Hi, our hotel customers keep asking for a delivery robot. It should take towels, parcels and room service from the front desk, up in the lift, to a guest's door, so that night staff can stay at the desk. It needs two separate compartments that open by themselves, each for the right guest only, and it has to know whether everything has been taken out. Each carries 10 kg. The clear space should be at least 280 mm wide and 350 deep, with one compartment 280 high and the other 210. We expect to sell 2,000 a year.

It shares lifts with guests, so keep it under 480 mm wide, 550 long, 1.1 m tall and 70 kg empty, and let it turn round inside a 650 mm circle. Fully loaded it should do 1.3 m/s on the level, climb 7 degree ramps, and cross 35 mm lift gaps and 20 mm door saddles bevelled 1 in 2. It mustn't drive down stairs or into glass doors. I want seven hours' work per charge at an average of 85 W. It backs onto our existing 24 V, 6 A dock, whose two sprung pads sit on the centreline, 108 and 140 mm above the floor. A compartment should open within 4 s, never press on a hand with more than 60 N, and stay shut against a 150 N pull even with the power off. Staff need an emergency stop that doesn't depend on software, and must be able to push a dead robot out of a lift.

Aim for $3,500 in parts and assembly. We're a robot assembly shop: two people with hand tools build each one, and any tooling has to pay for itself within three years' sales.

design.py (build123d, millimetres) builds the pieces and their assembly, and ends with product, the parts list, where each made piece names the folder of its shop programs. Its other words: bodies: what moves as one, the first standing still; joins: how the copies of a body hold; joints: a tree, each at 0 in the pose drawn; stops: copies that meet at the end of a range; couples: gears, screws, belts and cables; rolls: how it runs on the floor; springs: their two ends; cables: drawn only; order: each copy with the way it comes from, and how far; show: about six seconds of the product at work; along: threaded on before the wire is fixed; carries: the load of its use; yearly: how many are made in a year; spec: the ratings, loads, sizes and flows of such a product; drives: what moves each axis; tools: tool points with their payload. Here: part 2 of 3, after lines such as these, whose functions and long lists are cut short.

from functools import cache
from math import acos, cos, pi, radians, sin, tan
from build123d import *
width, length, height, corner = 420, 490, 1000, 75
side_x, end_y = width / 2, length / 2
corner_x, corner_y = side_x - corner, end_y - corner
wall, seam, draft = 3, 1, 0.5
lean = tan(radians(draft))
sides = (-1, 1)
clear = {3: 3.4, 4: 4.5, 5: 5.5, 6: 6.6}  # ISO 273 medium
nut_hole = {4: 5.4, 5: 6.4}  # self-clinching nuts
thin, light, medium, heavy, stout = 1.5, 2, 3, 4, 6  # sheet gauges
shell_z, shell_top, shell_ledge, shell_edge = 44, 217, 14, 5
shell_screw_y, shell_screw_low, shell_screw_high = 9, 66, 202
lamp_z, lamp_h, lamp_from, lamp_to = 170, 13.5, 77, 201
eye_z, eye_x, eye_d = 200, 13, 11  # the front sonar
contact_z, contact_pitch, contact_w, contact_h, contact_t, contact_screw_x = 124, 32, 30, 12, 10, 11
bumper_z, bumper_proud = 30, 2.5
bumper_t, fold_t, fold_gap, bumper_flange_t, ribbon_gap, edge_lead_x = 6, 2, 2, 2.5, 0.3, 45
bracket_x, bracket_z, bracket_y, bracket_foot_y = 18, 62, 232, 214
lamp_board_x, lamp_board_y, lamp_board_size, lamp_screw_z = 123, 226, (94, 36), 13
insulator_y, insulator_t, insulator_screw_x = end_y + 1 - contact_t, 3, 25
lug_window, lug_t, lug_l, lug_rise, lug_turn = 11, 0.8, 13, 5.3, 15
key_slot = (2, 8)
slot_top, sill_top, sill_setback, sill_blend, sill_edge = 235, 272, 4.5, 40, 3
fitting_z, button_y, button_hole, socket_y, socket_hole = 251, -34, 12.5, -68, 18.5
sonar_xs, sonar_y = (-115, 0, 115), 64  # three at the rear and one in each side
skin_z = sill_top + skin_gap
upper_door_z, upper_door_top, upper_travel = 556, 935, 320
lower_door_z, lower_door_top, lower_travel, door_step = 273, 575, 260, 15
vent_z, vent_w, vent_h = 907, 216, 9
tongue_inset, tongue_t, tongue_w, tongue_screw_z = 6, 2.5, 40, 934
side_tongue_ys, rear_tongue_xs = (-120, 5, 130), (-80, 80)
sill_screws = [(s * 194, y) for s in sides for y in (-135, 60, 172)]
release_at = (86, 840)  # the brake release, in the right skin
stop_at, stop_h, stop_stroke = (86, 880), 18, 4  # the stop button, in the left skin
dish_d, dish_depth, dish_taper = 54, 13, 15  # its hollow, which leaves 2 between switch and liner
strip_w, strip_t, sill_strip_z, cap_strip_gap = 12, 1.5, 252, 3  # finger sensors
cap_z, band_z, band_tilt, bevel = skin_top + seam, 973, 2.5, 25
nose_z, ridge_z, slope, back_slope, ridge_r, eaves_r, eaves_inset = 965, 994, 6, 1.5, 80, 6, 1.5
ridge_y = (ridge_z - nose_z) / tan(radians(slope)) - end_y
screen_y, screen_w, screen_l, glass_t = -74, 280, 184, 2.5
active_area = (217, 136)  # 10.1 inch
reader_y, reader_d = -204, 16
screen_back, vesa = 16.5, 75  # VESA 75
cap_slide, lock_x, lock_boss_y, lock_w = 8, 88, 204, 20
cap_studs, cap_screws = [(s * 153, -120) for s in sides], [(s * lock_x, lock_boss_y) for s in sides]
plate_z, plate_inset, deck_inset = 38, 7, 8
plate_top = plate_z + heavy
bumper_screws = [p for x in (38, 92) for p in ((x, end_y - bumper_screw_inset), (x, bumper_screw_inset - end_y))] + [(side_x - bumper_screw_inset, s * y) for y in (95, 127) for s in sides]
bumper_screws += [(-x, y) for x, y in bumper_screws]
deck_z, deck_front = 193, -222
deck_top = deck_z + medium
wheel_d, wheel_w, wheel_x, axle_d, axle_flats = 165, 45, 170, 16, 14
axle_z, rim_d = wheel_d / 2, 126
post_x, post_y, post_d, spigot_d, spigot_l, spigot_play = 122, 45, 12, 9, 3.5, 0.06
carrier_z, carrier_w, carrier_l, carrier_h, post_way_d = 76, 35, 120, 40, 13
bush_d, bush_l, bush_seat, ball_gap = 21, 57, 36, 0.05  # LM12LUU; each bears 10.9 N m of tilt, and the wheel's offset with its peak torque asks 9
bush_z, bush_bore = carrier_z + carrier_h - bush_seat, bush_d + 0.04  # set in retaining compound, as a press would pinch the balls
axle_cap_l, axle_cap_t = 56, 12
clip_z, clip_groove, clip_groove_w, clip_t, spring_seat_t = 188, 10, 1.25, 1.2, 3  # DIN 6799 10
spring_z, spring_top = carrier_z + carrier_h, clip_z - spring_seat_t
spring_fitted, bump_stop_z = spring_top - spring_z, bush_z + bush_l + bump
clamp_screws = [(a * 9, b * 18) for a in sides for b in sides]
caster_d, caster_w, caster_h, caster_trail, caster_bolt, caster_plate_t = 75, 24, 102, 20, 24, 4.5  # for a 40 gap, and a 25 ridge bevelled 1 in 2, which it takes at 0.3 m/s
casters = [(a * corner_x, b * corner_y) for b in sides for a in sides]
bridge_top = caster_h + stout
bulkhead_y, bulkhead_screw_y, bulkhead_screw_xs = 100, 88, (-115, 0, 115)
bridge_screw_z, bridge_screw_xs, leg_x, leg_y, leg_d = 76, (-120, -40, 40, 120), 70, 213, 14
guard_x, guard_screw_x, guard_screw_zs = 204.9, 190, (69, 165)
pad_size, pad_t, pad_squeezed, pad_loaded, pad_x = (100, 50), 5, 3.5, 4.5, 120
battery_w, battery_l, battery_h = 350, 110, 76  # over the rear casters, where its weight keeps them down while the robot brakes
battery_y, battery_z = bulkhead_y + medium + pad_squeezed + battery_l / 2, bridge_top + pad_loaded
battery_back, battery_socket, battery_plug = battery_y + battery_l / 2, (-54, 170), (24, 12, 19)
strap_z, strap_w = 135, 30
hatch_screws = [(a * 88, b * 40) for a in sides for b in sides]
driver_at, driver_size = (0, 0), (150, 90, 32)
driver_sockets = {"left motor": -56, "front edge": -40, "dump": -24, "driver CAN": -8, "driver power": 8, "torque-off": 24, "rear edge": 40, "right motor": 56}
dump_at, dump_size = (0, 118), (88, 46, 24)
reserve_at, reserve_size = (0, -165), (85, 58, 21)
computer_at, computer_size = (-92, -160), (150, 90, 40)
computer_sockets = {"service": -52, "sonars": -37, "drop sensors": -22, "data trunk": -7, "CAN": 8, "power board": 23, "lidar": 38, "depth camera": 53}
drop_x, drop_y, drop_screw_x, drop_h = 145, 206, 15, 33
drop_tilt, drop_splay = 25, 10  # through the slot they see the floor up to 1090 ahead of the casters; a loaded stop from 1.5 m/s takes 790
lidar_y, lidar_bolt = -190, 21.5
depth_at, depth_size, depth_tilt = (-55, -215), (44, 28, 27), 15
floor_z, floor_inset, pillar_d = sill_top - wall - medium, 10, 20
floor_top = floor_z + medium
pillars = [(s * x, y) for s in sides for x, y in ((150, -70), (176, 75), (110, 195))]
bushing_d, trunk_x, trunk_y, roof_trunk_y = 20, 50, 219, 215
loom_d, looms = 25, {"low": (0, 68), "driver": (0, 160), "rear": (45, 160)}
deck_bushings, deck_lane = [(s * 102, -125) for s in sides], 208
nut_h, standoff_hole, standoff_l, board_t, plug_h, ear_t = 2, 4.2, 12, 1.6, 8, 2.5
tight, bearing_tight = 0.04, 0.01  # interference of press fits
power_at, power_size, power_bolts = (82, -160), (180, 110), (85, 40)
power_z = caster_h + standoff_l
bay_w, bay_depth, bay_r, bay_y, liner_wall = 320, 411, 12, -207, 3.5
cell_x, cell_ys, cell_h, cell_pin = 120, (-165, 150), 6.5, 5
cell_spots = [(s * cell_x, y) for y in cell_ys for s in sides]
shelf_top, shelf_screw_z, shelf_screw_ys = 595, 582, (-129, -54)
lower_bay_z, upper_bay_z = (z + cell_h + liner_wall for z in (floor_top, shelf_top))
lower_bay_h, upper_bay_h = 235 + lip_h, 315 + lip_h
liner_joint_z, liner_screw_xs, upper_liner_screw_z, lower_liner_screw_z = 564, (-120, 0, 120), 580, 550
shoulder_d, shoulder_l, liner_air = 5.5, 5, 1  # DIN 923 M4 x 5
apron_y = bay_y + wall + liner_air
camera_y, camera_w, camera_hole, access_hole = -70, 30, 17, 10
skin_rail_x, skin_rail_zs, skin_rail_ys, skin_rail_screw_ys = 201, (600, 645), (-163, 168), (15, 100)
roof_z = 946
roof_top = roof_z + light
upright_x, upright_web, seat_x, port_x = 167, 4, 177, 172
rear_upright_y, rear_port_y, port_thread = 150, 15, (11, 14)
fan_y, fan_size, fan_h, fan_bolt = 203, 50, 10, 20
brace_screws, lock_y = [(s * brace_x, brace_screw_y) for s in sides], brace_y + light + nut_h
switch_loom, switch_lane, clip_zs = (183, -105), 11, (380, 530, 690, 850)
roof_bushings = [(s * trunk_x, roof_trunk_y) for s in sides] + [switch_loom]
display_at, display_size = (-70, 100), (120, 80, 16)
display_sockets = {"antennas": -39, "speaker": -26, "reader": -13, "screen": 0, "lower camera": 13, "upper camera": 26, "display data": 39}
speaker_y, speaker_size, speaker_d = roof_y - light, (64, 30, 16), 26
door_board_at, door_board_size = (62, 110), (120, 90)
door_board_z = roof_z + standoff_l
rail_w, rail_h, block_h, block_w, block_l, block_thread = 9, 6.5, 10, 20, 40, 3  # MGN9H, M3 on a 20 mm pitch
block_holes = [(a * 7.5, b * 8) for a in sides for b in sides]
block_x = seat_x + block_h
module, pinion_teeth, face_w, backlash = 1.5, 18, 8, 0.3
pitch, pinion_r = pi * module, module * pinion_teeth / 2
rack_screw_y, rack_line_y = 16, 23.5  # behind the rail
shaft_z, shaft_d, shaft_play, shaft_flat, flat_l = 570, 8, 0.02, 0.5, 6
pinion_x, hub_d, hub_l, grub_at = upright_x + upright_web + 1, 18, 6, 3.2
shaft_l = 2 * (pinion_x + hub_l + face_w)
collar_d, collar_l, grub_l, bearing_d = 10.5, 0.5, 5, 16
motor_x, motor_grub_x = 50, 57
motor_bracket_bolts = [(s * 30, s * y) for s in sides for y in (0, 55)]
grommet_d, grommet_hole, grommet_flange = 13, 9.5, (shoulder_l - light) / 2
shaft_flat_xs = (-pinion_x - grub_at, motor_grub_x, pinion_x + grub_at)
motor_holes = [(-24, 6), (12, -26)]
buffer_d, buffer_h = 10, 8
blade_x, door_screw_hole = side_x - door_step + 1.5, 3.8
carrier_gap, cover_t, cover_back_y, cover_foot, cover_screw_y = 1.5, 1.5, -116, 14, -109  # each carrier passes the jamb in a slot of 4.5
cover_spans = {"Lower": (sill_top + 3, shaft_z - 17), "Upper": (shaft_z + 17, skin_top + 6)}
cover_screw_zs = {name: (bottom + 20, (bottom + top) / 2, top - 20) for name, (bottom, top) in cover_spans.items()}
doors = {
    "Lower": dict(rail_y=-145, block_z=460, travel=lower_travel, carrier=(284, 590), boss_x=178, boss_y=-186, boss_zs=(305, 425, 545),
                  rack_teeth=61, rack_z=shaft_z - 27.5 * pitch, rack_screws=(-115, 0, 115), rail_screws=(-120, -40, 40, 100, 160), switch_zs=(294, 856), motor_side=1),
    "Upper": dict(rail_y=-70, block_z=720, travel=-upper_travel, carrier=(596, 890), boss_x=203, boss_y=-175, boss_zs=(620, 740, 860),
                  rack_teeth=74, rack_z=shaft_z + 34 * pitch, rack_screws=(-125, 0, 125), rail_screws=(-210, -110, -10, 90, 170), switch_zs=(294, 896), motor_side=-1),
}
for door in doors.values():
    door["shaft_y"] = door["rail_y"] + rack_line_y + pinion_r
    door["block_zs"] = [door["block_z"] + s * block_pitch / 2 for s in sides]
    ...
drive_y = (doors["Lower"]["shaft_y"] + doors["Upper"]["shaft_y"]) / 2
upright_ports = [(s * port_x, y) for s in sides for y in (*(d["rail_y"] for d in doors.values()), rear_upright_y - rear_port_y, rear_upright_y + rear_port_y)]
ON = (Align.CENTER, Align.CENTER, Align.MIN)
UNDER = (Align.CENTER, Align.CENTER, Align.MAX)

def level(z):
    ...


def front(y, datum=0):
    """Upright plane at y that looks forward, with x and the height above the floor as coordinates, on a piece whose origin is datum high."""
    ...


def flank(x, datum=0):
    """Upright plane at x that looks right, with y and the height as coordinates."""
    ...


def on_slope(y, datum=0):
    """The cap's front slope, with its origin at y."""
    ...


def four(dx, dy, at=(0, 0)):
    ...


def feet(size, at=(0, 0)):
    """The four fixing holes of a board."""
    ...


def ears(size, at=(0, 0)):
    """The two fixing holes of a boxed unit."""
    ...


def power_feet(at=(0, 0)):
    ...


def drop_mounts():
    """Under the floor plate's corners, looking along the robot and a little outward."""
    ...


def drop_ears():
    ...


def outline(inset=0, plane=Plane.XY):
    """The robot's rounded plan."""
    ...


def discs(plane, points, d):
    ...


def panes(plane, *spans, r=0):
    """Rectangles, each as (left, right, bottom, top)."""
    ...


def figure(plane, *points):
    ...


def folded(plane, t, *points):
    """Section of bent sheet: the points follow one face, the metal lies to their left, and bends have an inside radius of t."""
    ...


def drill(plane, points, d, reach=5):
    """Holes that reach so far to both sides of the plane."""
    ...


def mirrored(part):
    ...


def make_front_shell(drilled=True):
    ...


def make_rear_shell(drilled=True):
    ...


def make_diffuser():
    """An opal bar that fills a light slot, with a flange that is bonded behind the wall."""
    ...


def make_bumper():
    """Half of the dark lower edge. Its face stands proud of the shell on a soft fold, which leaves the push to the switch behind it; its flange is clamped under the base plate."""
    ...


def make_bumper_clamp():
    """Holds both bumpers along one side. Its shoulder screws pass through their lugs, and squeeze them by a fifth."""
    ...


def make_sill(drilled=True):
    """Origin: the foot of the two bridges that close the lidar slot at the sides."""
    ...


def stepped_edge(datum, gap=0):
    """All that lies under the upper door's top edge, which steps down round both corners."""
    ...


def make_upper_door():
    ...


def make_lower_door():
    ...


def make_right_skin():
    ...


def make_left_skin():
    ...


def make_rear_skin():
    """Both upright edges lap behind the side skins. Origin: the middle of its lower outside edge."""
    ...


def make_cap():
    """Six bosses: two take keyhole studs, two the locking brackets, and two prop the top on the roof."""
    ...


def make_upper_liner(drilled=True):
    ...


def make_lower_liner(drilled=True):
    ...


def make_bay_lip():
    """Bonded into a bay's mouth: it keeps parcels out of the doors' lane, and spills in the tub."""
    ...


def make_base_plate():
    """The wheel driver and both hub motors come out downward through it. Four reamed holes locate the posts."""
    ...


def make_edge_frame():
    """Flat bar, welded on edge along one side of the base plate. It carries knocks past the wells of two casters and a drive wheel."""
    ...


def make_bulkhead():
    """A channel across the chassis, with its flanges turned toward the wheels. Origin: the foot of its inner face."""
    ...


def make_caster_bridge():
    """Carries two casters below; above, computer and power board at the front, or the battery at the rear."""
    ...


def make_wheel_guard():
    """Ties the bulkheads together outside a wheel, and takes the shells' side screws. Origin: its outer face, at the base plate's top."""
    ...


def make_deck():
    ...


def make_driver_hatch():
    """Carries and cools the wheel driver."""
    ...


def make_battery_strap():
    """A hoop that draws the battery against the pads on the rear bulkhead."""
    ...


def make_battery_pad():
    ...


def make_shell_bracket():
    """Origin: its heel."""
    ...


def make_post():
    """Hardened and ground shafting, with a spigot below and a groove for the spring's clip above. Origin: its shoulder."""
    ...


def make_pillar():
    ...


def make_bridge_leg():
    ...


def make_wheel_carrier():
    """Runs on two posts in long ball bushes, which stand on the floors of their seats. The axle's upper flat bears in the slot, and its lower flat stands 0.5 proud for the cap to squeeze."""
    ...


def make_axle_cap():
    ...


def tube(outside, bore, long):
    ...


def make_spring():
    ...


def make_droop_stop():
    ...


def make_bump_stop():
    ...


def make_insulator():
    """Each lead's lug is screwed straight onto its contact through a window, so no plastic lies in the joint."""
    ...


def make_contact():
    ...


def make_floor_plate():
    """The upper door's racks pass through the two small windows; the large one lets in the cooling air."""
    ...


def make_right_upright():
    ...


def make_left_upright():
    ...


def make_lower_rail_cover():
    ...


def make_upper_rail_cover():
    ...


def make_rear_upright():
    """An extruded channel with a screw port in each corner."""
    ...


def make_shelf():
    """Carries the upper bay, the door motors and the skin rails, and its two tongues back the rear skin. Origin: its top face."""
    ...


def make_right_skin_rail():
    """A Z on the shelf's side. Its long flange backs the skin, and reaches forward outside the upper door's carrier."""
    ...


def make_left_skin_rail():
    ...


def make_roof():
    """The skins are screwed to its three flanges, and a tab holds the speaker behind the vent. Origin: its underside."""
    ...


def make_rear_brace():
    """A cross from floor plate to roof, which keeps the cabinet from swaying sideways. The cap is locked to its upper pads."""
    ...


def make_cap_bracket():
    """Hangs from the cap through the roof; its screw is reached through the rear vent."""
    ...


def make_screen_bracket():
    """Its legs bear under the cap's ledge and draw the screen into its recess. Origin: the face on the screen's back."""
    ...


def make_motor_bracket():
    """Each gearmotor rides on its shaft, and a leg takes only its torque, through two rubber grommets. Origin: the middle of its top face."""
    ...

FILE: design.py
def door_carrier(door, path, windows):
    """Joins a door to its two rail blocks and its rack. Origin: on the robot's axis, midway between the blocks."""
    (bottom, top), datum, y = door["carrier"], door["block_z"], door["rail_y"]
    web = flank(block_x, datum)
    with BuildPart() as carrier:
        extrude(folded(level(bottom - datum), thin, (block_x, y + rack_screw_y + 5), *path), top - bottom)
        drill(web, door["block_screws"], clear[3])
        drill(web, [(y + rack_screw_y, door["rack_z"] + z) for z in door["rack_screws"]], clear[3])
        drill(front(door["boss_y"], datum), [(door["boss_x"], z) for z in door["boss_zs"]], door_screw_hole)
        for window in windows:
            extrude(panes(web, window, r=8), 12, mode=Mode.SUBTRACT)
    return carrier.part


@cache
def make_right_lower_carrier():
    door = doors["Lower"]
    return door_carrier(door, [(block_x, door["boss_y"] + thin), (upright_x + upright_web + carrier_gap, door["boss_y"] + thin)], [])


@cache
def make_right_upper_carrier():
    """Joggled, to pass as a plain blade between the lower door and the skin's edge; its screws lie inside the upper door."""
    door = doors["Upper"]
    path = [(block_x, -89), (blade_x, -105), (blade_x, door["boss_y"]), (door["boss_x"] + 3.4, door["boss_y"])]
    return door_carrier(door, path, [(-150, -118, z, z + 110) for z in (620, 756)])


@cache
def make_left_lower_carrier():
    return mirrored(make_right_lower_carrier())


@cache
def make_left_upper_carrier():
    return mirrored(make_right_upper_carrier())


def rack(door):
    """A toothed strip on a flange, with three screw bosses. It runs along x, the teeth point to +y, and the origin is on the screws' line."""
    half, line, flank_run = door["rack_teeth"] * pitch / 2, rack_line_y - rack_screw_y, tan(radians(20))
    root, tip = line - 1.25 * module, line + module
    tooth = [(s * (pitch / 4 - backlash / 2 + (line - y) * flank_run), y) for s, y in ((1, root), (1, tip), (-1, tip), (-1, root))]
    teeth = [(half - (k + 0.5) * pitch + x, y) for k in range(door["rack_teeth"]) for x, y in tooth]
    screws = [(x, 0) for x in door["rack_screws"]]
    with BuildPart() as bar:
        extrude(figure(Plane.XY, (-half, root - 2.5), (half, root - 2.5), (half, root), *teeth, (-half, root)), face_w)
        extrude(figure(Plane.YZ, (-4.5, 0), (root - 1, 0), (root - 1, face_w), (root - 2.6, face_w), (root - 2.7, 2.5), (-4.4, 2.5)), half, both=True)
        extrude(discs(Plane.XY, screws, 7), face_w, taper=1)
        drill(Plane.XY, screws, 2.3, face_w)
    return bar.part


@cache
def make_lower_rack():
    return rack(doors["Lower"])


@cache
def make_upper_rack():
    return rack(doors["Upper"])


@cache
def make_pinion():
    """Involute teeth, and a hub with a set screw; the collar touches the bearing's inner ring only."""
    base, root, tip = pinion_r * cos(radians(20)), pinion_r - 1.25 * module, pinion_r + module
    involute = lambda r: tan(acos(min(base / r, 1))) - acos(min(base / r, 1))

    def spot(k, s, r):
        turn = 2 * pi * k / pinion_teeth + s * (pi / (2 * pinion_teeth) + involute(pinion_r) - involute(r))
        return r * cos(turn), r * sin(turn)

    with BuildPart() as pinion:
        with BuildSketch(level(hub_l)):
            with BuildLine():
                for k in range(pinion_teeth):
                    for s in sides:
                        Line(spot(k, s, root), spot(k, s, base))
                        ThreePointArc(spot(k, s, base), spot(k, s, pinion_r), spot(k, s, tip))
                    RadiusArc(spot(k, -1, tip), spot(k, 1, tip), -tip)
                    RadiusArc(spot(k, 1, root), spot(k + 1, -1, root), -root)
            make_face()
        extrude(amount=face_w)
        extrude(discs(level(collar_l), [(0, 0)], hub_d), hub_l - collar_l)
        Cylinder(collar_d / 2, collar_l, align=ON)
        Hole(shaft_d / 2)
        extrude(discs(front(0), [(0, grub_at)], 3), hub_d, mode=Mode.SUBTRACT)
    return pinion.part


@cache
def make_door_shaft():
    """Along x, with flats underneath for the set screws of both pinions and the motor's hub."""
    r = (shaft_d - shaft_play) / 2
    with BuildPart() as shaft:
        Cylinder(r, shaft_l, rotation=(0, 90, 0))
        chamfer(shaft.edges().filter_by(GeomType.CIRCLE), 0.3)
        with Locations(*[(x, 0, shaft_flat - shaft_d / 2) for x in shaft_flat_xs]):
            Box(flat_l, shaft_d, 1, align=UNDER, mode=Mode.SUBTRACT)
    return shaft.part


# Circuit boards, bare

def board(size, holes):
    with BuildPart() as card:
        extrude(panes(Plane.XY, (-size[0] / 2, size[0] / 2, -size[1] / 2, size[1] / 2)), board_t)
        drill(Plane.XY, holes, 3.2)
    return card.part


@cache
def make_power_board():
    return board(power_size, power_feet())


@cache
def make_door_board():
    return board(door_board_size, feet(door_board_size))


@cache
def make_lamp_board():
    return board(lamp_board_size, [(0, s * lamp_screw_z) for s in sides])


# Bought units

@cache
def make_hub_stator():
    """Hollow axle with two flats, the wound stator and the brake's magnet. The axle is z, and the wheel's middle plane is z = 0."""
    inner_end, shoulder = post_x - carrier_w / 2 - wheel_x, post_x + carrier_w / 2 - wheel_x
    with BuildPart() as stator:
        revolve(figure(Plane.XZ, (4, inner_end), (axle_d / 2 - 0.5, inner_end), (axle_d / 2, inner_end + 0.5), (axle_d / 2, shoulder), (10, shoulder), (10, -14), (15, -14), (15, -2),
                       (36, -2), (36, -12), (55, -12), (55, 12), (36, 12), (36, 2), (34, 2), (34, 13), (15, 13), (15, 14), (10, 14), (10, 20), (4, 20)), Axis.Z)
        extrude(panes(level(shoulder), *[(s * axle_flats / 2, s * axle_d, -axle_d, axle_d) for s in sides]), -carrier_w, mode=Mode.SUBTRACT)
    return stator.part


@cache
def make_hub_rotor():
    with BuildPart() as rotor:
        revolve(figure(Plane.XZ, (10.05, -26), (24, -26), (48, -20), (rim_d / 2, -20), (rim_d / 2, 20), (48, 20), (24, wheel_w / 2), (0, wheel_w / 2), (0, 20.5), (10.05, 20.5),
                       (10.05, 14.1), (55.6, 14.1), (55.6, -14.1), (10.05, -14.1)), Axis.Z)
    return rotor.part


@cache
def make_tyre():
    with BuildPart() as tyre:
        Cylinder(wheel_d / 2, wheel_w)
        fillet(tyre.edges().filter_by(GeomType.CIRCLE), 9)
        Hole(rim_d / 2)
        revolve(panes(Plane.XZ, *[(wheel_d / 2 - 2, wheel_d, s * 5, s * 8) for s in sides]), Axis.Z, mode=Mode.SUBTRACT)
    return tyre.part


@cache
def make_caster_plate():
    """Top plate, upper race and king pin. Origin: the mounting face."""
    with BuildPart() as plate:
        extrude(panes(Plane.XY, (-32, 32, -32, 32), r=8), -caster_plate_t)
        revolve(figure(Plane.XZ, (0, 0), (22, 0), (22, -11), (5, -11), (5, -16.1), (9, -16.1), (9, -18), (0, -18)), Axis.Z)
        drill(Plane.XY, four(caster_bolt, caster_bolt), clear[6])
    return plate.part


@cache
def make_caster_fork():
    z, half = caster_d / 2 - caster_h, caster_w / 2 + 0.5
    with BuildPart() as fork:
        extrude(discs(level(-11.05), [(0, 0)], 46), -5)
        for x in (half, -half - 3):
            extrude(figure(flank(x), (-16, -16), (caster_trail - 8, z - 5), (caster_trail + 9, z), (16, -16)), 3, dir=(1, 0, 0))
            extrude(discs(flank(x), [(caster_trail, z)], 20), 3)
        extrude(discs(flank(0), [(caster_trail, z)], 8), half + 5, both=True)
        drill(level(-13), [(0, 0)], 10.1)
    return fork.part


@cache
def make_caster_wheel():
    with BuildPart() as wheel:
        Cylinder(caster_d / 2, caster_w)
        fillet(wheel.edges().filter_by(GeomType.CIRCLE), 6)
        revolve(panes(Plane.XZ, *[(11, caster_d / 2 - 11, s * 9, s * caster_w) for s in sides]), Axis.Z, mode=Mode.SUBTRACT)
        Hole(4.05)
    return wheel.part


@cache
def make_bush():
    """Its balls and seals are left out"""
    with BuildPart() as bush:
        add(tube(bush_d, post_d + ball_gap, bush_l))
        chamfer(bush.edges().filter_by(GeomType.CIRCLE), 0.5)
    return bush.part


@cache
def make_bumper_switch():
    """A pressure-sensitive ribbon on the base plate's edge, just clear of the bumper's back."""
    with BuildPart() as ribbon:
        extrude(outline(bumper_t - bumper_proud + ribbon_gap), heavy)
        extrude(outline(plate_inset), heavy, mode=Mode.SUBTRACT)
        split(bisect_by=front(-5))
    return ribbon.part


@cache
def make_battery():
    """Its keyed socket, for power and CAN, looks to the rear. A finger hollow in each end draws it out."""
    (x, z), (wide, high, _) = battery_socket, battery_plug
    with BuildPart() as pack:
        Box(battery_w, battery_l, battery_h, align=ON)
        fillet(pack.edges().filter_by(Axis.Z), 6)
        chamfer(pack.edges().group_by(Axis.Z)[0] + pack.edges().group_by(Axis.Z)[-1], 2)
        extrude(panes(front(battery_l / 2, battery_z), (x - wide / 2, x + wide / 2, z - high / 2, z + high / 2)), 3, mode=Mode.SUBTRACT)
        for s in sides:
            extrude(panes(flank(s * battery_w / 2), (22, 44, 15, battery_h - 15), r=5), 6, both=True, mode=Mode.SUBTRACT)
    return pack.part


@cache
def make_battery_plug():
    """Its leads leave downward."""
    wide, high, long = battery_plug
    with BuildPart() as plug:
        Box(wide + tight, high + tight, long, align=ON)
        chamfer(plug.edges().filter_by(Axis.Z).group_by(Axis.Y)[-1], 2.5)
    return plug.part


@cache
def make_lug():
    """A cranked ring lug with its crimp barrel."""
    with BuildPart() as lug:
        Cylinder(3.5, lug_t, align=ON)
        extrude(figure(flank(0), (0, 0), (-4.8, 0), (-4.8, lug_rise), (-4, lug_rise), (-4, lug_t), (0, lug_t)), 1.5, both=True)
        extrude(discs(front(-4.4), [(0, lug_rise)], 4), lug_l - 4.4)
        drill(Plane.XY, [(0, 0)], 3.2)
    return lug.part


def boxed_unit(size, fins=0, sockets=()):
    """A case on a foot plate with two ears, with cooling grooves on top and sockets let into the lid."""
    long, wide, high = size
    with BuildPart() as unit:
        extrude(panes(Plane.XY, (-long / 2, long / 2, -wide / 2, wide / 2), r=3), ear_t)
        extrude(panes(Plane.XY, (11 - long / 2, long / 2 - 11, -wide / 2, wide / 2), r=3), high)
        for k in range(fins):
            x = (k - (fins - 1) / 2) * 10
            extrude(panes(level(high), (x - 3, x + 3, 22 - wide / 2, wide)), -5, mode=Mode.SUBTRACT)
        for x in sockets:
            extrude(panes(level(high), (x - 6, x + 6, 6 - wide / 2, 14 - wide / 2)), -3, mode=Mode.SUBTRACT)
        drill(Plane.XY, ears(size), clear[4])
    return unit.part


@cache
def make_wheel_driver():
    return boxed_unit(driver_size, 11, driver_sockets.values())


@cache
def make_dump_resistor():
    return boxed_unit(dump_size, 5)


@cache
def make_reserve_battery():
    """A shut box with two threaded inserts in its floor."""
    with BuildPart() as box:
        Box(*reserve_size, align=ON)
        fillet(box.edges().filter_by(Axis.Z), 3)
        drill(Plane.XY, ears(reserve_size), 3, 6)
    return box.part


@cache
def make_navigation_computer():
    return boxed_unit(computer_size, 11, computer_sockets.values())


@cache
def make_display_computer():
    return boxed_unit(display_size, 9, display_sockets.values())


@cache
def make_plug():
    with BuildPart() as plug:
        Box(12 + tight, 8 + tight, plug_h, align=ON)
        chamfer(plug.edges().filter_by(Axis.Z).group_by(Axis.Y)[0], 1.5)
    return plug.part


@cache
def make_speaker():
    """It sounds through the plate that carries it."""
    with BuildPart() as speaker:
        add(boxed_unit(speaker_size))
        Cone(speaker_d / 2, 5, 4, align=ON, mode=Mode.SUBTRACT)
    return speaker.part


@cache
def make_fan():
    with BuildPart() as fan:
        extrude(panes(Plane.XY, (-fan_size / 2, fan_size / 2, -fan_size / 2, fan_size / 2), r=4), fan_h)
        Hole(fan_size / 2 - 2)
        Cylinder(10, fan_h, align=ON)
        with Locations((0, 0, fan_h / 2)), PolarLocations(16.5, 7):
            Box(15, 9, 0.8, rotation=(40, 0, 0))
        drill(Plane.XY, four(fan_bolt, fan_bolt), clear[4], fan_h)
    return fan.part


@cache
def make_lidar():
    """Its scan plane lies 30 above its foot, in the middle of the slot."""
    with BuildPart() as lidar:
        extrude(panes(Plane.XY, (-28, 28, -28, 28), r=6), 20)
        Cylinder(23, 41, align=ON)
        fillet(lidar.edges().sort_by(Axis.Z)[-1], 3)
        drill(Plane.XY, four(lidar_bolt, lidar_bolt), 3, 6)
    return lidar.part


@cache
def make_twin_sensor():
    """A two-eyed sensor whose face is bonded behind a wall. It looks along +z."""
    with BuildPart() as sensor:
        extrude(panes(Plane.XY, (-20, 20, -8, 8), r=3), -10)
        extrude(discs(Plane.XY, [(s * eye_x, 0) for s in sides], eye_d), wall - 0.3)
    return sensor.part


@cache
def make_depth_camera():
    """It stands on the deck, under the scan plane. Through the slot its two lenses see from 20 degrees down to 50 up, and so what overhangs the robot's way."""
    (wide, deep, high), brow = depth_size, 7
    back = brow * tan(radians(depth_tilt))
    with BuildPart() as camera:
        extrude(figure(flank(0), (-deep / 2, 0), (deep / 2, 0), (deep / 2, high), (back - deep / 2, high), (-deep / 2, high - brow)), wide / 2, both=True)
        with Locations(*[Pos(s * eye_x, (back - deep) / 2, high - brow / 2) * Rot(90 - depth_tilt, 0, 0) for s in sides]):
            Cylinder(2.5, 2)
        drill(Plane.XY, ears(depth_size), 3, 6)
    return camera.part


@cache
def make_drop_sensor():
    """Hangs from z = 0, with its window in the slanted face, which looks toward -y and down."""
    slant = 12
    back = slant * tan(radians(drop_tilt))
    with BuildPart() as sensor:
        extrude(panes(Plane.XY, (-19, 19, -9, 9), r=3), -2)
        extrude(figure(flank(0), (-9, 0), (9, 0), (9, -drop_h), (back - 9, -drop_h), (-9, slant - drop_h)), 9, both=True)
        with Locations(Pos(0, back / 2 - 9, slant / 2 - drop_h) * Rot(90 + drop_tilt, 0, 0)):
            Cylinder(4, 2)
        drill(Plane.XY, [(s * drop_screw_x, 0) for s in sides], clear[3])
    return sensor.part


def lining(inset):
    """A thin layer inside a drafted front wall and its corners."""
    with BuildPart() as layer:
        extrude(outline(inset), 50, taper=draft)
        extrude(outline(inset + strip_t), 50, taper=draft, mode=Mode.SUBTRACT)
        split(bisect_by=front(-corner_y - 0.5))
    return layer.part


@cache
def make_finger_sensor():
    """Stuck inside the sill, through which it feels a finger in the doors' way. It runs round both corners, to the ends of the doors' edges. Origin: the sill's."""
    with BuildPart() as strip:
        add(lining(sill_setback + wall))
        extrude(panes(front(0, shell_top + seam), (-width, width, sill_strip_z, sill_strip_z + strip_w)), length, mode=Mode.INTERSECT)
    return strip.part


@cache
def make_cap_finger_sensor():
    """Follows the cap's edge round both corners and down their steps. Origin: the cap's."""
    with BuildPart() as strip:
        add(lining(wall))
        extrude(stepped_edge(cap_z - cap_strip_gap - strip_w), length, both=True, mode=Mode.INTERSECT)
        extrude(stepped_edge(cap_z - cap_strip_gap), length, both=True, mode=Mode.SUBTRACT)
    return strip.part


@cache
def make_stop_body():
    """Collar, M22 barrel and contact block. The panel's face is z = 0."""
    with BuildPart() as body:
        revolve(figure(Plane.XZ, (0, -34), (10, -34), (10, -12), (11, -12), (11, 0), (14.5, 0), (14.5, 4), (6.05, 4), (6.05, -10), (0, -10)), Axis.Z)
    return body.part


@cache
def make_stop_head():
    with BuildPart() as head:
        revolve(figure(Plane.XZ, (0, -5), (6, -5), (6, 4 + stop_stroke), (19, 4 + stop_stroke), (19, stop_h), (0, stop_h)), Axis.Z)
        fillet(head.edges().filter_by(GeomType.CIRCLE).sort_by(Axis.Z)[-1], 6)
        with Locations((0, 0, stop_h)):
            Box(*key_slot, 8, align=UNDER, mode=Mode.SUBTRACT)
    return head.part


@cache
def make_panel_nut(d):
    with BuildPart() as nut:
        with BuildSketch():
            RegularPolygon(d / 2 + 2, 6, major_radius=False)
            Circle(d / 2, mode=Mode.SUBTRACT)
        extrude(amount=3)
    return nut.part


@cache
def make_power_button():
    with BuildPart() as button:
        revolve(figure(Plane.XZ, (0, -16), (6, -16), (6, 0), (8, 0), (7, 1.5), (5, 1.5), (5, 1), (0, 1)), Axis.Z)
    return button.part


@cache
def make_service_socket():
    with BuildPart() as socket:
        extrude(panes(Plane.XY, (-12, 12, -12, 12), r=2), 1.5)
        Cylinder(9, 12, align=UNDER)
        Box(13, 6, 16, mode=Mode.SUBTRACT)
    return socket.part


@cache
def make_bushing(panel_t, hole=bushing_d):
    """Nylon snap bushing with four barbed fingers."""
    r = hole / 2
    with BuildPart() as bushing:
        revolve(figure(Plane.XZ, (r - 1.2, -6), (r - 0.5, -6), (r + 0.4, -panel_t - 0.2), (r - 0.1, -panel_t - 0.2), (r - 0.1, 0), (r + 2, 0), (r + 2, 1.5), (r - 0.2, 1.5), (r - 1.2, 0.5)), Axis.Z)
        with PolarLocations(r, 4):
            Box(4, 1.5, 6, align=UNDER, mode=Mode.SUBTRACT)
    return bushing.part


@cache
def make_motor_grommet():
    with BuildPart() as grommet:
        add(tube(grommet_d, shoulder_d, shoulder_l))
        revolve(panes(Plane.XZ, (grommet_hole / 2, grommet_d, grommet_flange, grommet_flange + light)), Axis.Z, mode=Mode.SUBTRACT)
    return grommet.part


@cache
def make_cable_clip():
    with BuildPart() as clip:
        Box(6, 14, 1, align=ON)
        Box(5, 6, 4.8, align=ON)
        drill(Plane.XZ, [(0, 2.5)], 2.5)
        extrude(panes(level(2.5), (-0.8, 0.8, -3, 3)), 3, mode=Mode.SUBTRACT)
    return clip.part


@cache
def make_load_cell():
    """A weighing foot, bonded under a liner. Its button stands on z = 0, and its pin drops into a hole."""
    with BuildPart() as cell:
        extrude(panes(level(2), (-17, 17, -17, 17), r=5), cell_h - 2)
        Cylinder(6, cell_h, align=ON)
        Cylinder(cell_pin / 2, 4, align=UNDER)
        chamfer(cell.edges().sort_by(Axis.Z)[0], 1)
    return cell.part


@cache
def make_bay_camera():
    with BuildPart() as camera:
        with BuildSketch():
            RectangleRounded(camera_w, camera_w, 3)
        extrude(amount=5)
        Cylinder(8, liner_wall, align=UNDER)
    return camera.part


@cache
def make_screen():
    """The glass's face is z = 0. Its foam gasket, 2 free and 1.4 squeezed, is drawn as part of the glass"""
    with BuildPart() as screen:
        extrude(panes(Plane.XY, (-screen_w / 2, screen_w / 2, -screen_l / 2, screen_l / 2), r=4), -glass_t)
        Box(screen_w - 25, screen_l - 27, screen_back, align=UNDER)
        Box(*active_area, 1, align=UNDER, mode=Mode.SUBTRACT)
        drill(level(-screen_back), four(vesa / 2, vesa / 2), 4, 6)
    return screen.part


@cache
def make_screen_panel():
    """The display, which lies behind the glass, drawn let into it"""
    with BuildPart() as panel:
        Box(*active_area, 1, align=UNDER)
    return panel.part


@cache
def make_reader():
    """Its flange is bonded under the cap, whose outer face is z = 0."""
    with BuildPart() as reader:
        revolve(figure(Plane.XZ, (0, -9), (12, -9), (12, -wall), (reader_d / 2, -wall), (reader_d / 2, 0), (6.5, 0), (6, -0.6), (0, -0.6)), Axis.Z)
    return reader.part


@cache
def make_antenna():
    with BuildPart() as antenna:
        Box(50, 14, 1, align=UNDER)
    return antenna.part


@cache
def make_rail(name):
    """Along x, on z = 0. Only the holes that are used are drawn"""
    door = doors[name]
    with BuildPart() as rail:
        Box(door["rail_l"], rail_w, rail_h, align=ON)
        extrude(panes(Plane.YZ, *[(s * 3.7, s * rail_w, 3.5, 5) for s in sides]), door["rail_l"], both=True, mode=Mode.SUBTRACT)
        with Locations(*[(x, 0, rail_h) for x in door["rail_screws"]]):
            CounterBoreHole(1.75, 3, 3.5)
    return rail.part


@cache
def make_rail_block():
    with BuildPart() as block:
        with BuildSketch(Plane.YZ):
            add(panes(Plane.XY, (-block_w / 2, block_w / 2, 2, block_h)))
            add(panes(Plane.XY, (-rail_w / 2 - 0.03, rail_w / 2 + 0.03, 0, rail_h + 0.03)), mode=Mode.SUBTRACT)
            add(panes(Plane.XY, *[(s * 3.73, s * 6, 3.53, 4.97) for s in sides]))
        extrude(amount=block_l / 2, both=True)
        drill(level(block_h), [(x, y) for y, x in block_holes], 3, block_thread)
    return block.part


@cache
def make_buffer():
    with BuildPart() as buffer:
        Cylinder(buffer_d / 2, buffer_h, align=ON)
        with Locations((0, 0, buffer_h)):
            CounterBoreHole(1.6, 3, buffer_h - 3)
    return buffer.part


@cache
def make_end_switch():
    """A flat inductive switch, which senses the steel carrier 2 mm in front of it."""
    with BuildPart() as switch:
        Box(24, 8, 8, align=ON)
        with Locations((0, 0, 8)):
            CounterBoreHole(1.6, 3, 5)
    return switch.part


@cache
def make_bearing_outer():
    """The flange's seat is z = 0."""
    with BuildPart() as ring:
        revolve(figure(Plane.XZ, (5.55, -4), (bearing_d / 2 - 0.3, -4), (bearing_d / 2, -3.7), (bearing_d / 2, 0), (9, 0), (9, 1), (5.55, 1)), Axis.Z)
    return ring.part


@cache
def make_bearing_inner():
    with BuildPart() as ring:
        revolve(panes(Plane.XZ, (shaft_d / 2, 5.5, -4, 1)), Axis.Z)
    return ring.part


@cache
def make_door_motor():
    """Worm gearbox, motor and encoder cap. The output is along x, and the mounting face is x = 0."""
    with BuildPart() as motor:
        extrude(panes(Plane.YZ, (-32, 18, -36, 20), r=5), -34)
        extrude(discs(front(-32), [(-17, -18)], 31), 44)
        extrude(discs(front(-76), [(-17, -18)], 27), 10)
        drill(Plane.YZ, [(0, 0)], 16.1, 34)
        drill(Plane.YZ, motor_holes, 4, 8)
    return motor.part


@cache
def make_motor_hub():
    """The gearmotor's hollow output, tapped for a set screw. At its far end are the disc springs and the nut of the slip clutch."""
    with BuildPart() as hub:
        revolve(figure(Plane.XY, (-44, shaft_d / 2), (11, shaft_d / 2), (11, 8), (1, 8), (1, 8.6), (0.1, 8.6), (0.1, 8), (-34.1, 8), (-34.1, 12), (-38, 12), (-38, 10), (-44, 10)), Axis.X)
        extrude(discs(Plane.XY, [(motor_grub_x - motor_x, 0)], 4), -9, mode=Mode.SUBTRACT)
    return hub.part


# Standard parts: a screw's head bears on z = 0

def screw(d, long, head_d, head_h, edge):
    with BuildPart() as bolt:
        Cylinder(head_d / 2, head_h, align=ON)
        fillet(bolt.edges().sort_by(Axis.Z)[-1], edge)
        Cylinder(d / 2, long, align=UNDER)
        with BuildSketch(level(head_h)):
            RegularPolygon(0.36 * d, 6)
        extrude(amount=-0.55 * head_h, mode=Mode.SUBTRACT)
    return bolt.part


@cache
def make_button_screw(d, long):
    return screw(d, long, {3: 5.7, 4: 7.6, 5: 9.5, 6: 10.5}[d], 0.55 * d, 0.45 * d)


@cache
def make_cap_screw(d, long):
    return screw(d, long, {3: 5.5, 6: 10}[d], d, 0.1 * d)


@cache
def make_tapping_screw(d, long):
    return screw(d, long, 1.9 * d, 0.83 * d, 0.35 * d)


@cache
def make_flange_screw(d, long):
    with BuildPart() as bolt:
        add(make_button_screw(d, long))
        Cylinder(6.8, 1, align=ON)
    return bolt.part


@cache
def make_shoulder_screw(long):
    """DIN 923 M4. The shoulder bears on z = 0."""
    r, top = shoulder_d / 2, long + 2.4
    with BuildPart() as stud:
        revolve(figure(Plane.XZ, (0, -6), (2, -6), (2, 0), (r, 0), (r, long), (4.25, long), (4.25, top), (0, top)), Axis.Z)
        extrude(panes(level(top), (-5, 5, -0.5, 0.5)), -1.2, mode=Mode.SUBTRACT)
    return stud.part


@cache
def make_spring_seat():
    return tube(37, 13, spring_seat_t)


@cache
def make_spring_clip():
    """Its mouth looks toward -x."""
    with BuildPart() as clip:
        add(tube(20, clip_groove, clip_t))
        extrude(panes(Plane.XY, (-11, 0, -4.2, 4.2)), clip_t, mode=Mode.SUBTRACT)
    return clip.part


@cache
def make_set_screw(d):
    with BuildPart() as grub:
        Cylinder(d / 2, grub_l, align=UNDER)
        with BuildSketch():
            RegularPolygon(d / 4, 6, major_radius=False)
        extrude(amount=-d / 2, mode=Mode.SUBTRACT)
    return grub.part


@cache
def make_standoff():
    return tube(standoff_hole, 3, standoff_l)


@cache
def make_clinch_nut(d):
    with BuildPart() as nut:
        Cylinder({4: 7.9, 5: 8.7}[d] / 2, nut_h, align=ON)
        Cylinder(nut_hole[d] / 2, 0.9, align=UNDER)
        Hole(d / 2)
    return nut.part


@cache
def make_insert():
    with BuildPart() as insert:
        Cylinder(2.5, 8, align=UNDER)
        Hole(2)
    return insert.part


# Where each copy stands. Of a pair, the first is on the left or at the front.

UP, DOWN, AHEAD, BACK, LEFT, RIGHT = (0, 0, 1), (0, 0, -1), (0, -1, 0), (0, 1, 0), (-1, 0, 0), (1, 0, 0)
ends = (Rot(0, 0, 0), Rot(0, 0, 180))


def on(z, points):
    return [Pos(x, y, z) for x, y in points]


def under(z, points):
    return [Pos(x, y, z) * Rot(180, 0, 0) for x, y in points]


def ahead(y, points):
    return [Pos(x, y, z) * Rot(90, 0, 0) for x, z in points]


def outward(x, points, which=sides):
    """On the robot's sides, with z looking out and y up."""
    return [Plane((s * x, y, z), x_dir=(0, s, 0), z_dir=(s, 0, 0)).location for s in which for y, z in points]


def both_ends(front_places):
    return [end * place for end in ends for place in front_places]


def behind(front_places):
    return [ends[1] * place for place in front_places]


def on_sill(place):
    """The sill's skirt leans in by its draft."""
    return place * Pos(0, 0, -(fitting_z - shell_top - seam) * lean) * Rot(-draft, 0, 0)


def each_door(x, spots, which=sides):
    return [place for d in doors.values() for place in outward(x, spots(d), which)]


upended = Rot(0, 0, 90)
screen_place, stop_place = on_slope(screen_y).location, outward(side_x - dish_depth, [stop_at], [-1])[0]
button_place, socket_place = (on_sill(p) for p in outward(side_x, [(button_y, fitting_z), (socket_y, fitting_z)], [-1]))
release_place, dump_place = outward(side_x, [release_at], [1])[0], behind(ahead(bulkhead_y, [dump_at]))[0]
hubs = [p * upended for p in outward(wheel_x, [(0, axle_z)])]
posts = four(post_x, post_y)
bulkhead_screws = [(x, s * bulkhead_screw_y) for s in sides for x in bulkhead_screw_xs]
legs = [(a * leg_x, b * leg_y) for b in sides for a in sides]
shell_screws = [(-shell_screw_y, shell_screw_low), (shell_screw_y, shell_screw_high)]
motor_places = [Pos(0, d["shaft_y"], shaft_z) * end for d, end in zip(doors.values(), ends)]
pinion_places = each_door(pinion_x, lambda d: [(d["shaft_y"], shaft_z)])
motor_mounts = [p * q for p in motor_places for q in outward(motor_x, motor_holes, [1])]
flats_up, grub_z = Rot(180, 0, 0), shaft_z + shaft_d / 2 - shaft_flat + grub_l
# A liner leans back by its draft, which brings its floor level
bays = [Pos(0, bay_y, screw_z) * Rot(-draft, 0, 0) * Pos(0, 0, z - screw_z) for z, screw_z in ((lower_bay_z, lower_liner_screw_z), (upper_bay_z, upper_liner_screw_z))]
camera_places = [bay * Pos(0, 0, h + liner_wall) * Rot(-draft, 0, 0) * Pos(0, camera_y - bay_y, 0) for bay, h in zip(bays, (lower_bay_h, upper_bay_h))]

contact_places = ahead(insulator_y, [(0, contact_z + s * contact_pitch / 2) for s in sides])
plugs = {name: Pos(at[0] + x, at[1] + 10 - size[1] / 2, z + size[2] - 3) for at, size, sockets, z in (
    (driver_at, driver_size, driver_sockets, plate_z), (computer_at, computer_size, computer_sockets, bridge_top), (display_at, display_size, display_sockets, roof_top)) for name, x in sockets.items()}
antenna_places = [Pos(x, ridge_y, ridge_z - wall) * Rot(back_slope, 0, 0) * Pos(0, 36, 0) for x in (-80, 0, 80)]

places = {
    "Base plate": [Pos(0, 0, plate_z)],
    "Edge frame": both_ends([Pos(0, 0, plate_top)])[::-1],
    "Bulkhead": both_ends([Pos(0, -bulkhead_y, plate_top)]),
    "Caster bridge": both_ends([Pos(0, 0, caster_h)]),
    "Bridge leg": on(plate_top, legs),
    "Wheel guard": [end * Pos(guard_x, 0, plate_top) for end in ends[::-1]],
    "Deck": [Pos(0, 0, deck_z)],
    "Driver hatch": [Pos(0, 0, plate_z - medium)],
    "Battery": [Pos(0, battery_y, battery_z)],
    "Battery plug": behind(ahead(3 - battery_back, [(-battery_socket[0], battery_socket[1])])),
    "Battery strap": [Pos(0, 0, strap_z)],
    "Battery pad": [Pos(s * pad_x, battery_y + 5, bridge_top) * upended for s in sides] + behind(ahead(-bulkhead_y - medium, [(s * pad_x, strap_z + 8) for s in sides])),
    "Suspension post": on(plate_top, posts),
    "Droop stop": on(plate_top, posts),
    "Bump stop": on(bump_stop_z, posts),
    "Suspension spring": on(spring_z, posts),
    "Spring seat": on(spring_top, posts),
    "Spring clip": on(clip_z, posts),
    "Carrier bush": on(bush_z, posts),
    "Wheel carrier": on(carrier_z, [(s * post_x, 0) for s in sides]),
    "Axle cap": on(axle_z - axle_flats / 2 - axle_cap_t, [(s * post_x, 0) for s in sides]),
    "Hub stator": hubs,
    "Hub rotor": hubs,
    "Tyre": hubs,
    "Caster plate": on(caster_h, casters),
    "Caster fork": on(caster_h, casters),
    "Caster wheel": [Pos(x, y + caster_trail, caster_d / 2) * Rot(0, 90, 0) for x, y in casters],
    "Wheel driver": on(plate_z, [driver_at]),
    "Dump resistor": [dump_place],
    "Reserve battery": on(plate_top, [reserve_at]),
    "Navigation computer": on(bridge_top, [computer_at]),
    "Power board": on(power_z, [power_at]),
    "Drop sensor": drop_mounts(),
    "Lidar": [Pos(0, lidar_y, deck_top)],
    "Pillar": on(deck_top, pillars),
    "Front shell": [Pos(0, 0, shell_z)],
    "Rear shell": behind([Pos(0, 0, shell_z)]),
    "Shell bracket": both_ends([Pos(0, -bracket_y, plate_top)]),
    "Light diffuser": both_ends([Pos(0, 0, lamp_z) * Rot(0, turn, 0) for turn in (180, 0)]),
    "Lamp board": both_ends(ahead(board_t - lamp_board_y, [(s * lamp_board_x, lamp_z) for s in sides])),
    "Stop switch": [stop_place],
    "Stop button": [stop_place],
    "Stop switch nut": [stop_place * Pos(0, 0, -wall - 3)],
    "Depth camera": on(deck_top, [depth_at]),
    "Contact insulator": behind(ahead(insulator_t - insulator_y, [(0, contact_z)])),
    "Charging contact": contact_places,
    "Ring lug": [p * Rot(0, 0, s * lug_turn) for p, s in zip(contact_places, sides)],
    "Lug screw": [p * Pos(0, 0, lug_t) for p in contact_places],
    "Bumper strip": both_ends([Pos(0, 0, bumper_z)]),
    "Bumper switch": both_ends([Pos(0, 0, plate_z)]),
    "Bumper clamp": both_ends([Pos(0, 0, plate_z - shoulder_l)])[::-1],
    "Floor plate": [Pos(0, 0, floor_z)],
    "Sill": [Pos(0, 0, shell_top + seam)],
    "Sonar": [on_sill(p) for p in behind(ahead(wall - end_y, [(x, fitting_z) for x in sonar_xs])) + outward(side_x - wall, [(sonar_y, fitting_z)])] + ahead(wall - end_y, [(0, eye_z)]),
    "Finger sensor": [Pos(0, 0, shell_top + seam)],
    "Cap finger sensor": [Pos(0, 0, cap_z)],
    "Release button": [release_place],
    "Release button nut": [release_place * Pos(0, 0, -wall - 3)],
    "Power button": [button_place],
    "Power button nut": [button_place * Pos(0, 0, -wall - 3)],
    "Service socket": [socket_place],
    "Service socket nut": [socket_place * Pos(0, 0, -wall - 3)],
    "Left upright": [Pos(-upright_x, 0, floor_top)],
    "Right upright": [Pos(upright_x, 0, floor_top)],
    "Rear upright": [Pos(0, rear_upright_y, floor_top) * end * Pos(upright_x, 0, 0) for end in ends[::-1]],
    "Shelf": [Pos(0, 0, shelf_top)],
    "Roof": [Pos(0, 0, roof_z)],
    "Rear brace": [Pos(0, 0, floor_top)],
    "Left skin rail": [Pos(0, 0, shelf_top)],
    "Right skin rail": [Pos(0, 0, shelf_top)],
    "Lower liner": bays[:1],
    "Upper liner": bays[1:],
    "Bay lip": bays,
    "Load cell": on(floor_top, cell_spots) + on(shelf_top, cell_spots),
    "Bay camera": camera_places,
    "Motor bracket": [Pos(0, drive_y, shelf_top - light)],
    "Door motor": [p * Pos(motor_x, 0, 0) for p in motor_places],
    "Motor grommet": motor_mounts,
    "Door motor hub": [p * Pos(motor_x, 0, 0) * flats_up for p in motor_places],
    "Door shaft": [p * flats_up for p in motor_places],
    "Pinion": [p * Rot(0, 0, 180) for p in pinion_places],
    "Shaft bearing outer": [p * Pos(0, 0, -1) for p in pinion_places],
    "Shaft bearing inner": [p * Pos(0, 0, -1) for p in pinion_places],
    "Rail block": [p * upended for p in each_door(seat_x, lambda d: [(d["rail_y"], z) for z in d["block_zs"]])],
    "Door buffer": each_door(seat_x, lambda d: [(d["rail_y"], z) for z in d["buffer_zs"]]),
    "End switch": [p * upended for p in each_door(seat_x, lambda d: [(d["rail_y"], z) for z in d["switch_zs"]], [1])],
    "Lower door": [Pos(0, 0, lower_door_z)],
    "Upper door": [Pos(0, 0, upper_door_z)],
    "Left skin": [Pos(0, 0, skin_z)],
    "Right skin": [Pos(0, 0, skin_z)],
    "Rear skin": [Pos(0, end_y, skin_z)],
    "Display computer": on(roof_top, [display_at]),
    "Door board": on(door_board_z, [door_board_at]),
    "Speaker": ahead(speaker_y, [(0, vent_z)]),
    "Fan": [Pos(0, fan_y, roof_top)],
    "Top cap": [Pos(0, 0, cap_z)],
    "Cap bracket": on(roof_top, [(s * lock_x, 0) for s in sides]),
    "Touchscreen": [screen_place],
    "Screen panel": [screen_place],
    "Screen bracket": [screen_place * Pos(0, 0, -screen_back)],
    "Fingerprint reader": [on_slope(reader_y).location],
    "Antenna": antenna_places,
    "Loom bushing": ahead(-bulkhead_y - medium, looms.values()) + behind(ahead(-bulkhead_y - medium, [looms["low"]])),
    "Cable bushing": on(deck_top, deck_bushings) + on(floor_top, [(s * trunk_x, trunk_y) for s in sides]),
    "Shelf bushing": on(shelf_top, [(s * trunk_x, trunk_y) for s in sides]),
    "Cable clip": each_door(upright_x + upright_web, lambda d: [(d["rail_y"] - switch_lane, z) for z in clip_zs], [1]),
    "Roof bushing": on(roof_top, roof_bushings),
    "Plug": list(plugs.values()),
    "Standoff": on(caster_h, power_feet(power_at)) + on(roof_z, feet(door_board_size, door_board_at)),
    "Cap insert": under(roof_top, cap_studs) + under(roof_top + light, cap_screws),
    "Cap stud": under(roof_top, cap_studs),
    "Drop sensor screw": drop_ears(),
    "Strap screw": behind(ahead(-bulkhead_y - medium - light, [(-s * guard_screw_x, strap_z) for s in sides])),
    "Hatch screw": under(plate_z - medium, hatch_screws),
    "Bumper screw": under(plate_z, bumper_screws),
    "Reserve screw": under(plate_z, ears(reserve_size, reserve_at)),
    "Resistor screw": [dump_place * p for p in on(ear_t, ears(dump_size))],
    "Camera screw": under(deck_z, ears(depth_size, depth_at)),
    "Cover screw": outward(upright_x + upright_web + cover_t, [(cover_screw_y, z) for zs in cover_screw_zs.values() for z in zs]),
    "Foot screw": under(plate_z, legs),
    "Spigot screw": under(plate_z, posts),
    "Axle screw": under(axle_z - axle_flats / 2 - axle_cap_t, [(s * post_x + x, y) for s in sides for x, y in clamp_screws]),
    "Caster screw": under(caster_h - caster_plate_t, [p for at in casters for p in four(caster_bolt, caster_bolt, at)]),
    "Bridge screw": both_ends([p * Rot(180, 0, 0) for p in ahead(-bulkhead_y, [(x, bridge_screw_z) for x in bridge_screw_xs])]),
    "Leg screw": on(bridge_top, legs),
    "Unit screw": on(plate_z + ear_t, ears(driver_size, driver_at)) + on(bridge_top + ear_t, ears(computer_size, computer_at)) + on(roof_top + ear_t, ears(display_size, display_at))
    + ahead(speaker_y - ear_t, ears(speaker_size, (0, vent_z))),
    "Board screw": on(power_z + board_t, power_feet(power_at)) + on(door_board_z + board_t, feet(door_board_size, door_board_at)),
    "Bulkhead screw": under(plate_z, bulkhead_screws) + on(deck_top, bulkhead_screws),
    "Guard screw": both_ends(ahead(-bulkhead_y - medium, [(s * guard_screw_x, z) for s in sides for z in guard_screw_zs])),
    "Lidar screw": under(deck_z, four(lidar_bolt, lidar_bolt, (0, lidar_y))),
    "Post screw": on(deck_top, posts),
    "Pillar screw": under(deck_z, pillars) + on(floor_top, pillars),
    "Boss screw": both_ends([p * Rot(180, 0, 0) for p in ahead(board_t - lamp_board_y, four(lamp_board_x, lamp_screw_z, (0, lamp_z))) + ahead(light - bracket_y, [(s * bracket_x, bracket_z) for s in sides])])
    + ahead(insulator_y - insulator_t, [(s * insulator_screw_x, contact_z) for s in sides]),
    "Contact screw": ahead(insulator_y - insulator_t, four(contact_screw_x, contact_pitch / 2, (0, contact_z))),
    "Shell screw": outward(side_x - shell_screw_y * lean, shell_screws) + under(plate_z, four(bracket_x, bracket_foot_y)),
    "Sill screw": on(sill_top, sill_screws),
    "Upright screw": under(floor_z, upright_ports) + on(roof_top, upright_ports),
    "Motor screw": motor_mounts,
    "Motor bracket screw": on(shelf_top, [(x, drive_y + y) for x, y in motor_bracket_bolts]),
    "Skin rail screw": outward(upright_x + medium, [(y, shelf_screw_z) for y in skin_rail_screw_ys]),
    "Shelf screw": outward(upright_x + upright_web, [(y, shelf_screw_z) for y in (*shelf_screw_ys, rear_upright_y)]),
    "Brace screw": on(floor_top + light, brace_screws) + on(roof_top, brace_screws),
    "Hub set screw": on(grub_z, [(d["motor_side"] * motor_grub_x, d["shaft_y"]) for d in doors.values()]),
    "Set screw": on(grub_z, [(s * (pinion_x + grub_at), d["shaft_y"]) for d in doors.values() for s in sides]),
    "Liner screw": ahead(apron_y, [(x, z) for z in (lower_liner_screw_z, upper_liner_screw_z) for x in liner_screw_xs]),
    "Rail screw": each_door(seat_x + 3, lambda d: [(d["rail_y"], d["rail_z"] + z) for z in d["rail_screws"]]),
    "Block screw": each_door(block_x + thin, lambda d: d["block_screws"]),
    "Rack screw": each_door(block_x + thin, lambda d: [(d["rail_y"] + rack_screw_y, d["rack_z"] + z) for z in d["rack_screws"]]),
    "Door screw": [p * Rot(180, 0, 0) for d in doors.values() for p in ahead(d["boss_y"] + thin, [(s * d["boss_x"], z) for s in sides for z in d["boss_zs"]])],
    "Fan screw": on(roof_top + fan_h, four(fan_bolt, fan_bolt, (0, fan_y))),
    "Skin screw": outward(side_x - tongue_inset, [(y, tongue_screw_z) for y in side_tongue_ys]) + behind(ahead(tongue_inset - end_y, [(x, tongue_screw_z) for x in rear_tongue_xs])),
    "Screen screw": [screen_place * p for p in under(-screen_back - light, four(vesa / 2, vesa / 2))],
    "Cap screw": under(roof_top, cap_screws),
    "Lock screw": behind(ahead(-lock_y - light, [(s * lock_x, vent_z) for s in sides])),
}
places["Buffer screw"] = [p * Pos(0, 0, 3) for p in places["Door buffer"] + places["End switch"]]
for name, door in doors.items():
    places[f"{name} rail"] = [p * upended for p in outward(seat_x, [(door["rail_y"], door["rail_z"])])]
    places[f"{name} rail cover"] = [Pos(0, 0, sum(cover_spans[name]) / 2) * Rot(0, turn, 0) for turn in (180, 0)]
    places[f"{name} rack"] = [Plane((s * block_x, door["rail_y"] + rack_screw_y, door["rack_z"]), x_dir=(0, 0, s), z_dir=(-s, 0, 0)).location for s in sides]
    places[f"Left {name.lower()} carrier"] = places[f"Right {name.lower()} carrier"] = [Pos(0, 0, door["block_z"])]


def backing(screws, grip):
    """Where nuts sit behind what these screws clamp."""
    return [place * Pos(0, 0, -grip) * Rot(180, 0, 0) for place in screws]


clinched = {
    **{f"Wheel guard-{k}": outward(guard_x, shell_screws, [s]) + backing([p for p in places["Guard screw"] if p.position.X * s > 0], medium + light)
       + backing(places["Strap screw"][k - 1:k], medium + 2 * light) for k, s in enumerate(sides, 1)},
    **{f"Shell bracket-{k}": on(plate_top + light, [(a * bracket_x, s * bracket_foot_y) for a in sides]) for k, s in enumerate(sides, 1)},
    "Floor plate-1": under(floor_z, brace_screws),
    "Motor bracket-1": backing(places["Motor bracket screw"], 2 * light),
    "Shelf-1": backing(places["Shelf screw"], upright_web + light) + backing(places["Skin rail screw"], medium + light),
    "Rear brace-1": under(roof_z - light, brace_screws) + [p * Pos(0, 0, -light - nut_h) for p in places["Lock screw"]],
    "Roof-1": backing(places["Skin screw"], tongue_t + light) + backing(places["Unit screw"][4:], ear_t + light) + backing(places["Fan screw"], fan_h + light),
}
nut_hosts = [host for host, nuts in clinched.items() for _ in nuts]
places["Clinch nut"] = [place for nuts in clinched.values() for place in nuts]
places["Bulkhead nut"] = on(plate_top + medium, bulkhead_screws[:3]) + under(deck_z - medium, bulkhead_screws) + on(plate_top + medium, bulkhead_screws[3:])


if __name__ == "__main__":
    assembly = Compound(children=[
        *[place * make_base_plate() for place in places["Base plate"]],  # Base plate
        *[place * make_edge_frame() for place in places["Edge frame"]],  # Edge frame
        *[place * make_bulkhead() for place in places["Bulkhead"]],  # Bulkhead
        *[place * make_caster_bridge() for place in places["Caster bridge"]],  # Caster bridge
        *[place * make_bridge_leg() for place in places["Bridge leg"]],  # Bridge leg
        *[place * make_wheel_guard() for place in places["Wheel guard"]],  # Wheel guard
        *[place * make_deck() for place in places["Deck"]],  # Deck
        *[place * make_driver_hatch() for place in places["Driver hatch"]],  # Driver hatch
        *[place * make_battery_strap() for place in places["Battery strap"]],  # Battery strap
        *[place * make_battery_pad() for place in places["Battery pad"]],  # Battery pad
        *[place * make_post() for place in places["Suspension post"]],  # Suspension post
        *[place * make_droop_stop() for place in places["Droop stop"]],  # Droop stop
        *[place * make_bump_stop() for place in places["Bump stop"]],  # Bump stop
        *[place * make_spring() for place in places["Suspension spring"]],  # Suspension spring
        *[place * make_wheel_carrier() for place in places["Wheel carrier"]],  # Wheel carrier
        *[place * make_axle_cap() for place in places["Axle cap"]],  # Axle cap
        *[place * make_pillar() for place in places["Pillar"]],  # Pillar
        *[place * make_front_shell() for place in places["Front shell"]],  # Front shell
        *[place * make_rear_shell() for place in places["Rear shell"]],  # Rear shell
        *[place * make_shell_bracket() for place in places["Shell bracket"]],  # Shell bracket
        *[place * make_diffuser() for place in places["Light diffuser"]],  # Light diffuser
        *[place * make_insulator() for place in places["Contact insulator"]],  # Contact insulator
        *[place * make_contact() for place in places["Charging contact"]],  # Charging contact
        *[place * make_bumper() for place in places["Bumper strip"]],  # Bumper strip
        *[place * make_bumper_clamp() for place in places["Bumper clamp"]],  # Bumper clamp
        *[place * make_floor_plate() for place in places["Floor plate"]],  # Floor plate
        *[place * make_sill() for place in places["Sill"]],  # Sill
        *[place * make_left_upright() for place in places["Left upright"]],  # Left upright
        *[place * make_right_upright() for place in places["Right upright"]],  # Right upright
        *[place * make_rear_upright() for place in places["Rear upright"]],  # Rear upright
        *[place * make_lower_rail_cover() for place in places["Lower rail cover"]],  # Lower rail cover
        *[place * make_upper_rail_cover() for place in places["Upper rail cover"]],  # Upper rail cover
        *[place * make_shelf() for place in places["Shelf"]],  # Shelf
        *[place * make_roof() for place in places["Roof"]],  # Roof
        *[place * make_lower_liner() for place in places["Lower liner"]],  # Lower liner
        *[place * make_upper_liner() for place in places["Upper liner"]],  # Upper liner
        *[place * make_bay_lip() for place in places["Bay lip"]],  # Bay lip
        *[place * make_left_skin_rail() for place in places["Left skin rail"]],  # Left skin rail
        *[place * make_right_skin_rail() for place in places["Right skin rail"]],  # Right skin rail
        *[place * make_motor_bracket() for place in places["Motor bracket"]],  # Motor bracket
        *[place * make_door_shaft() for place in places["Door shaft"]],  # Door shaft
        *[place * make_pinion() for place in places["Pinion"]],  # Pinion
        *[place * make_lower_rack() for place in places["Lower rack"]],  # Lower rack
        *[place * make_upper_rack() for place in places["Upper rack"]],  # Upper rack
        *[place * make_left_lower_carrier() for place in places["Left lower carrier"]],  # Left lower carrier
        *[place * make_right_lower_carrier() for place in places["Right lower carrier"]],  # Right lower carrier
        *[place * make_left_upper_carrier() for place in places["Left upper carrier"]],  # Left upper carrier
        *[place * make_right_upper_carrier() for place in places["Right upper carrier"]],  # Right upper carrier
        *[place * make_lower_door() for place in places["Lower door"]],  # Lower door
        *[place * make_upper_door() for place in places["Upper door"]],  # Upper door
        *[place * make_left_skin() for place in places["Left skin"]],  # Left skin
        *[place * make_right_skin() for place in places["Right skin"]],  # Right skin
        *[place * make_rear_skin() for place in places["Rear skin"]],  # Rear skin
        *[place * make_cap() for place in places["Top cap"]],  # Top cap
        *[place * make_screen_bracket() for place in places["Screen bracket"]],  # Screen bracket
        *[place * make_rear_brace() for place in places["Rear brace"]],  # Rear brace
        *[place * make_cap_bracket() for place in places["Cap bracket"]],  # Cap bracket
        *[place * make_power_board() for place in places["Power board"]],  # Power board
        *[place * make_door_board() for place in places["Door board"]],  # Door board
        *[place * make_lamp_board() for place in places["Lamp board"]],  # Lamp board
        *[place * make_hub_stator() for place in places["Hub stator"]],  # Hub stator
        *[place * make_hub_rotor() for place in places["Hub rotor"]],  # Hub rotor
        *[place * make_tyre() for place in places["Tyre"]],  # Tyre
        *[place * make_bush() for place in places["Carrier bush"]],  # Carrier bush
        *[place * make_spring_seat() for place in places["Spring seat"]],  # Spring seat
        *[place * make_spring_clip() for place in places["Spring clip"]],  # Spring clip
        *[place * make_caster_plate() for place in places["Caster plate"]],  # Caster plate
        *[place * make_caster_fork() for place in places["Caster fork"]],  # Caster fork
        *[place * make_caster_wheel() for place in places["Caster wheel"]],  # Caster wheel
        *[place * make_battery() for place in places["Battery"]],  # Battery
        *[place * make_battery_plug() for place in places["Battery plug"]],  # Battery plug
        *[place * make_lug() for place in places["Ring lug"]],  # Ring lug
        *[place * make_bumper_switch() for place in places["Bumper switch"]],  # Bumper switch
        *[place * make_wheel_driver() for place in places["Wheel driver"]],  # Wheel driver
        *[place * make_dump_resistor() for place in places["Dump resistor"]],  # Dump resistor
        *[place * make_reserve_battery() for place in places["Reserve battery"]],  # Reserve battery
        *[place * make_navigation_computer() for place in places["Navigation computer"]],  # Navigation computer
        *[place * make_lidar() for place in places["Lidar"]],  # Lidar
        *[place * make_depth_camera() for place in places["Depth camera"]],  # Depth camera
        *[place * make_twin_sensor() for place in places["Sonar"]],  # Sonar
        *[place * make_drop_sensor() for place in places["Drop sensor"]],  # Drop sensor
        *[place * make_finger_sensor() for place in places["Finger sensor"]],  # Finger sensor
        *[place * make_cap_finger_sensor() for place in places["Cap finger sensor"]],  # Cap finger sensor
        *[place * make_stop_body() for place in places["Stop switch"]],  # Stop switch
        *[place * make_stop_head() for place in places["Stop button"]],  # Stop button
        *[place * make_panel_nut(22) for place in places["Stop switch nut"]],  # Stop switch nut
        *[place * make_power_button() for place in places["Power button"]],  # Power button
        *[place * make_panel_nut(12) for place in places["Power button nut"]],  # Power button nut
        *[place * make_power_button() for place in places["Release button"]],  # Release button
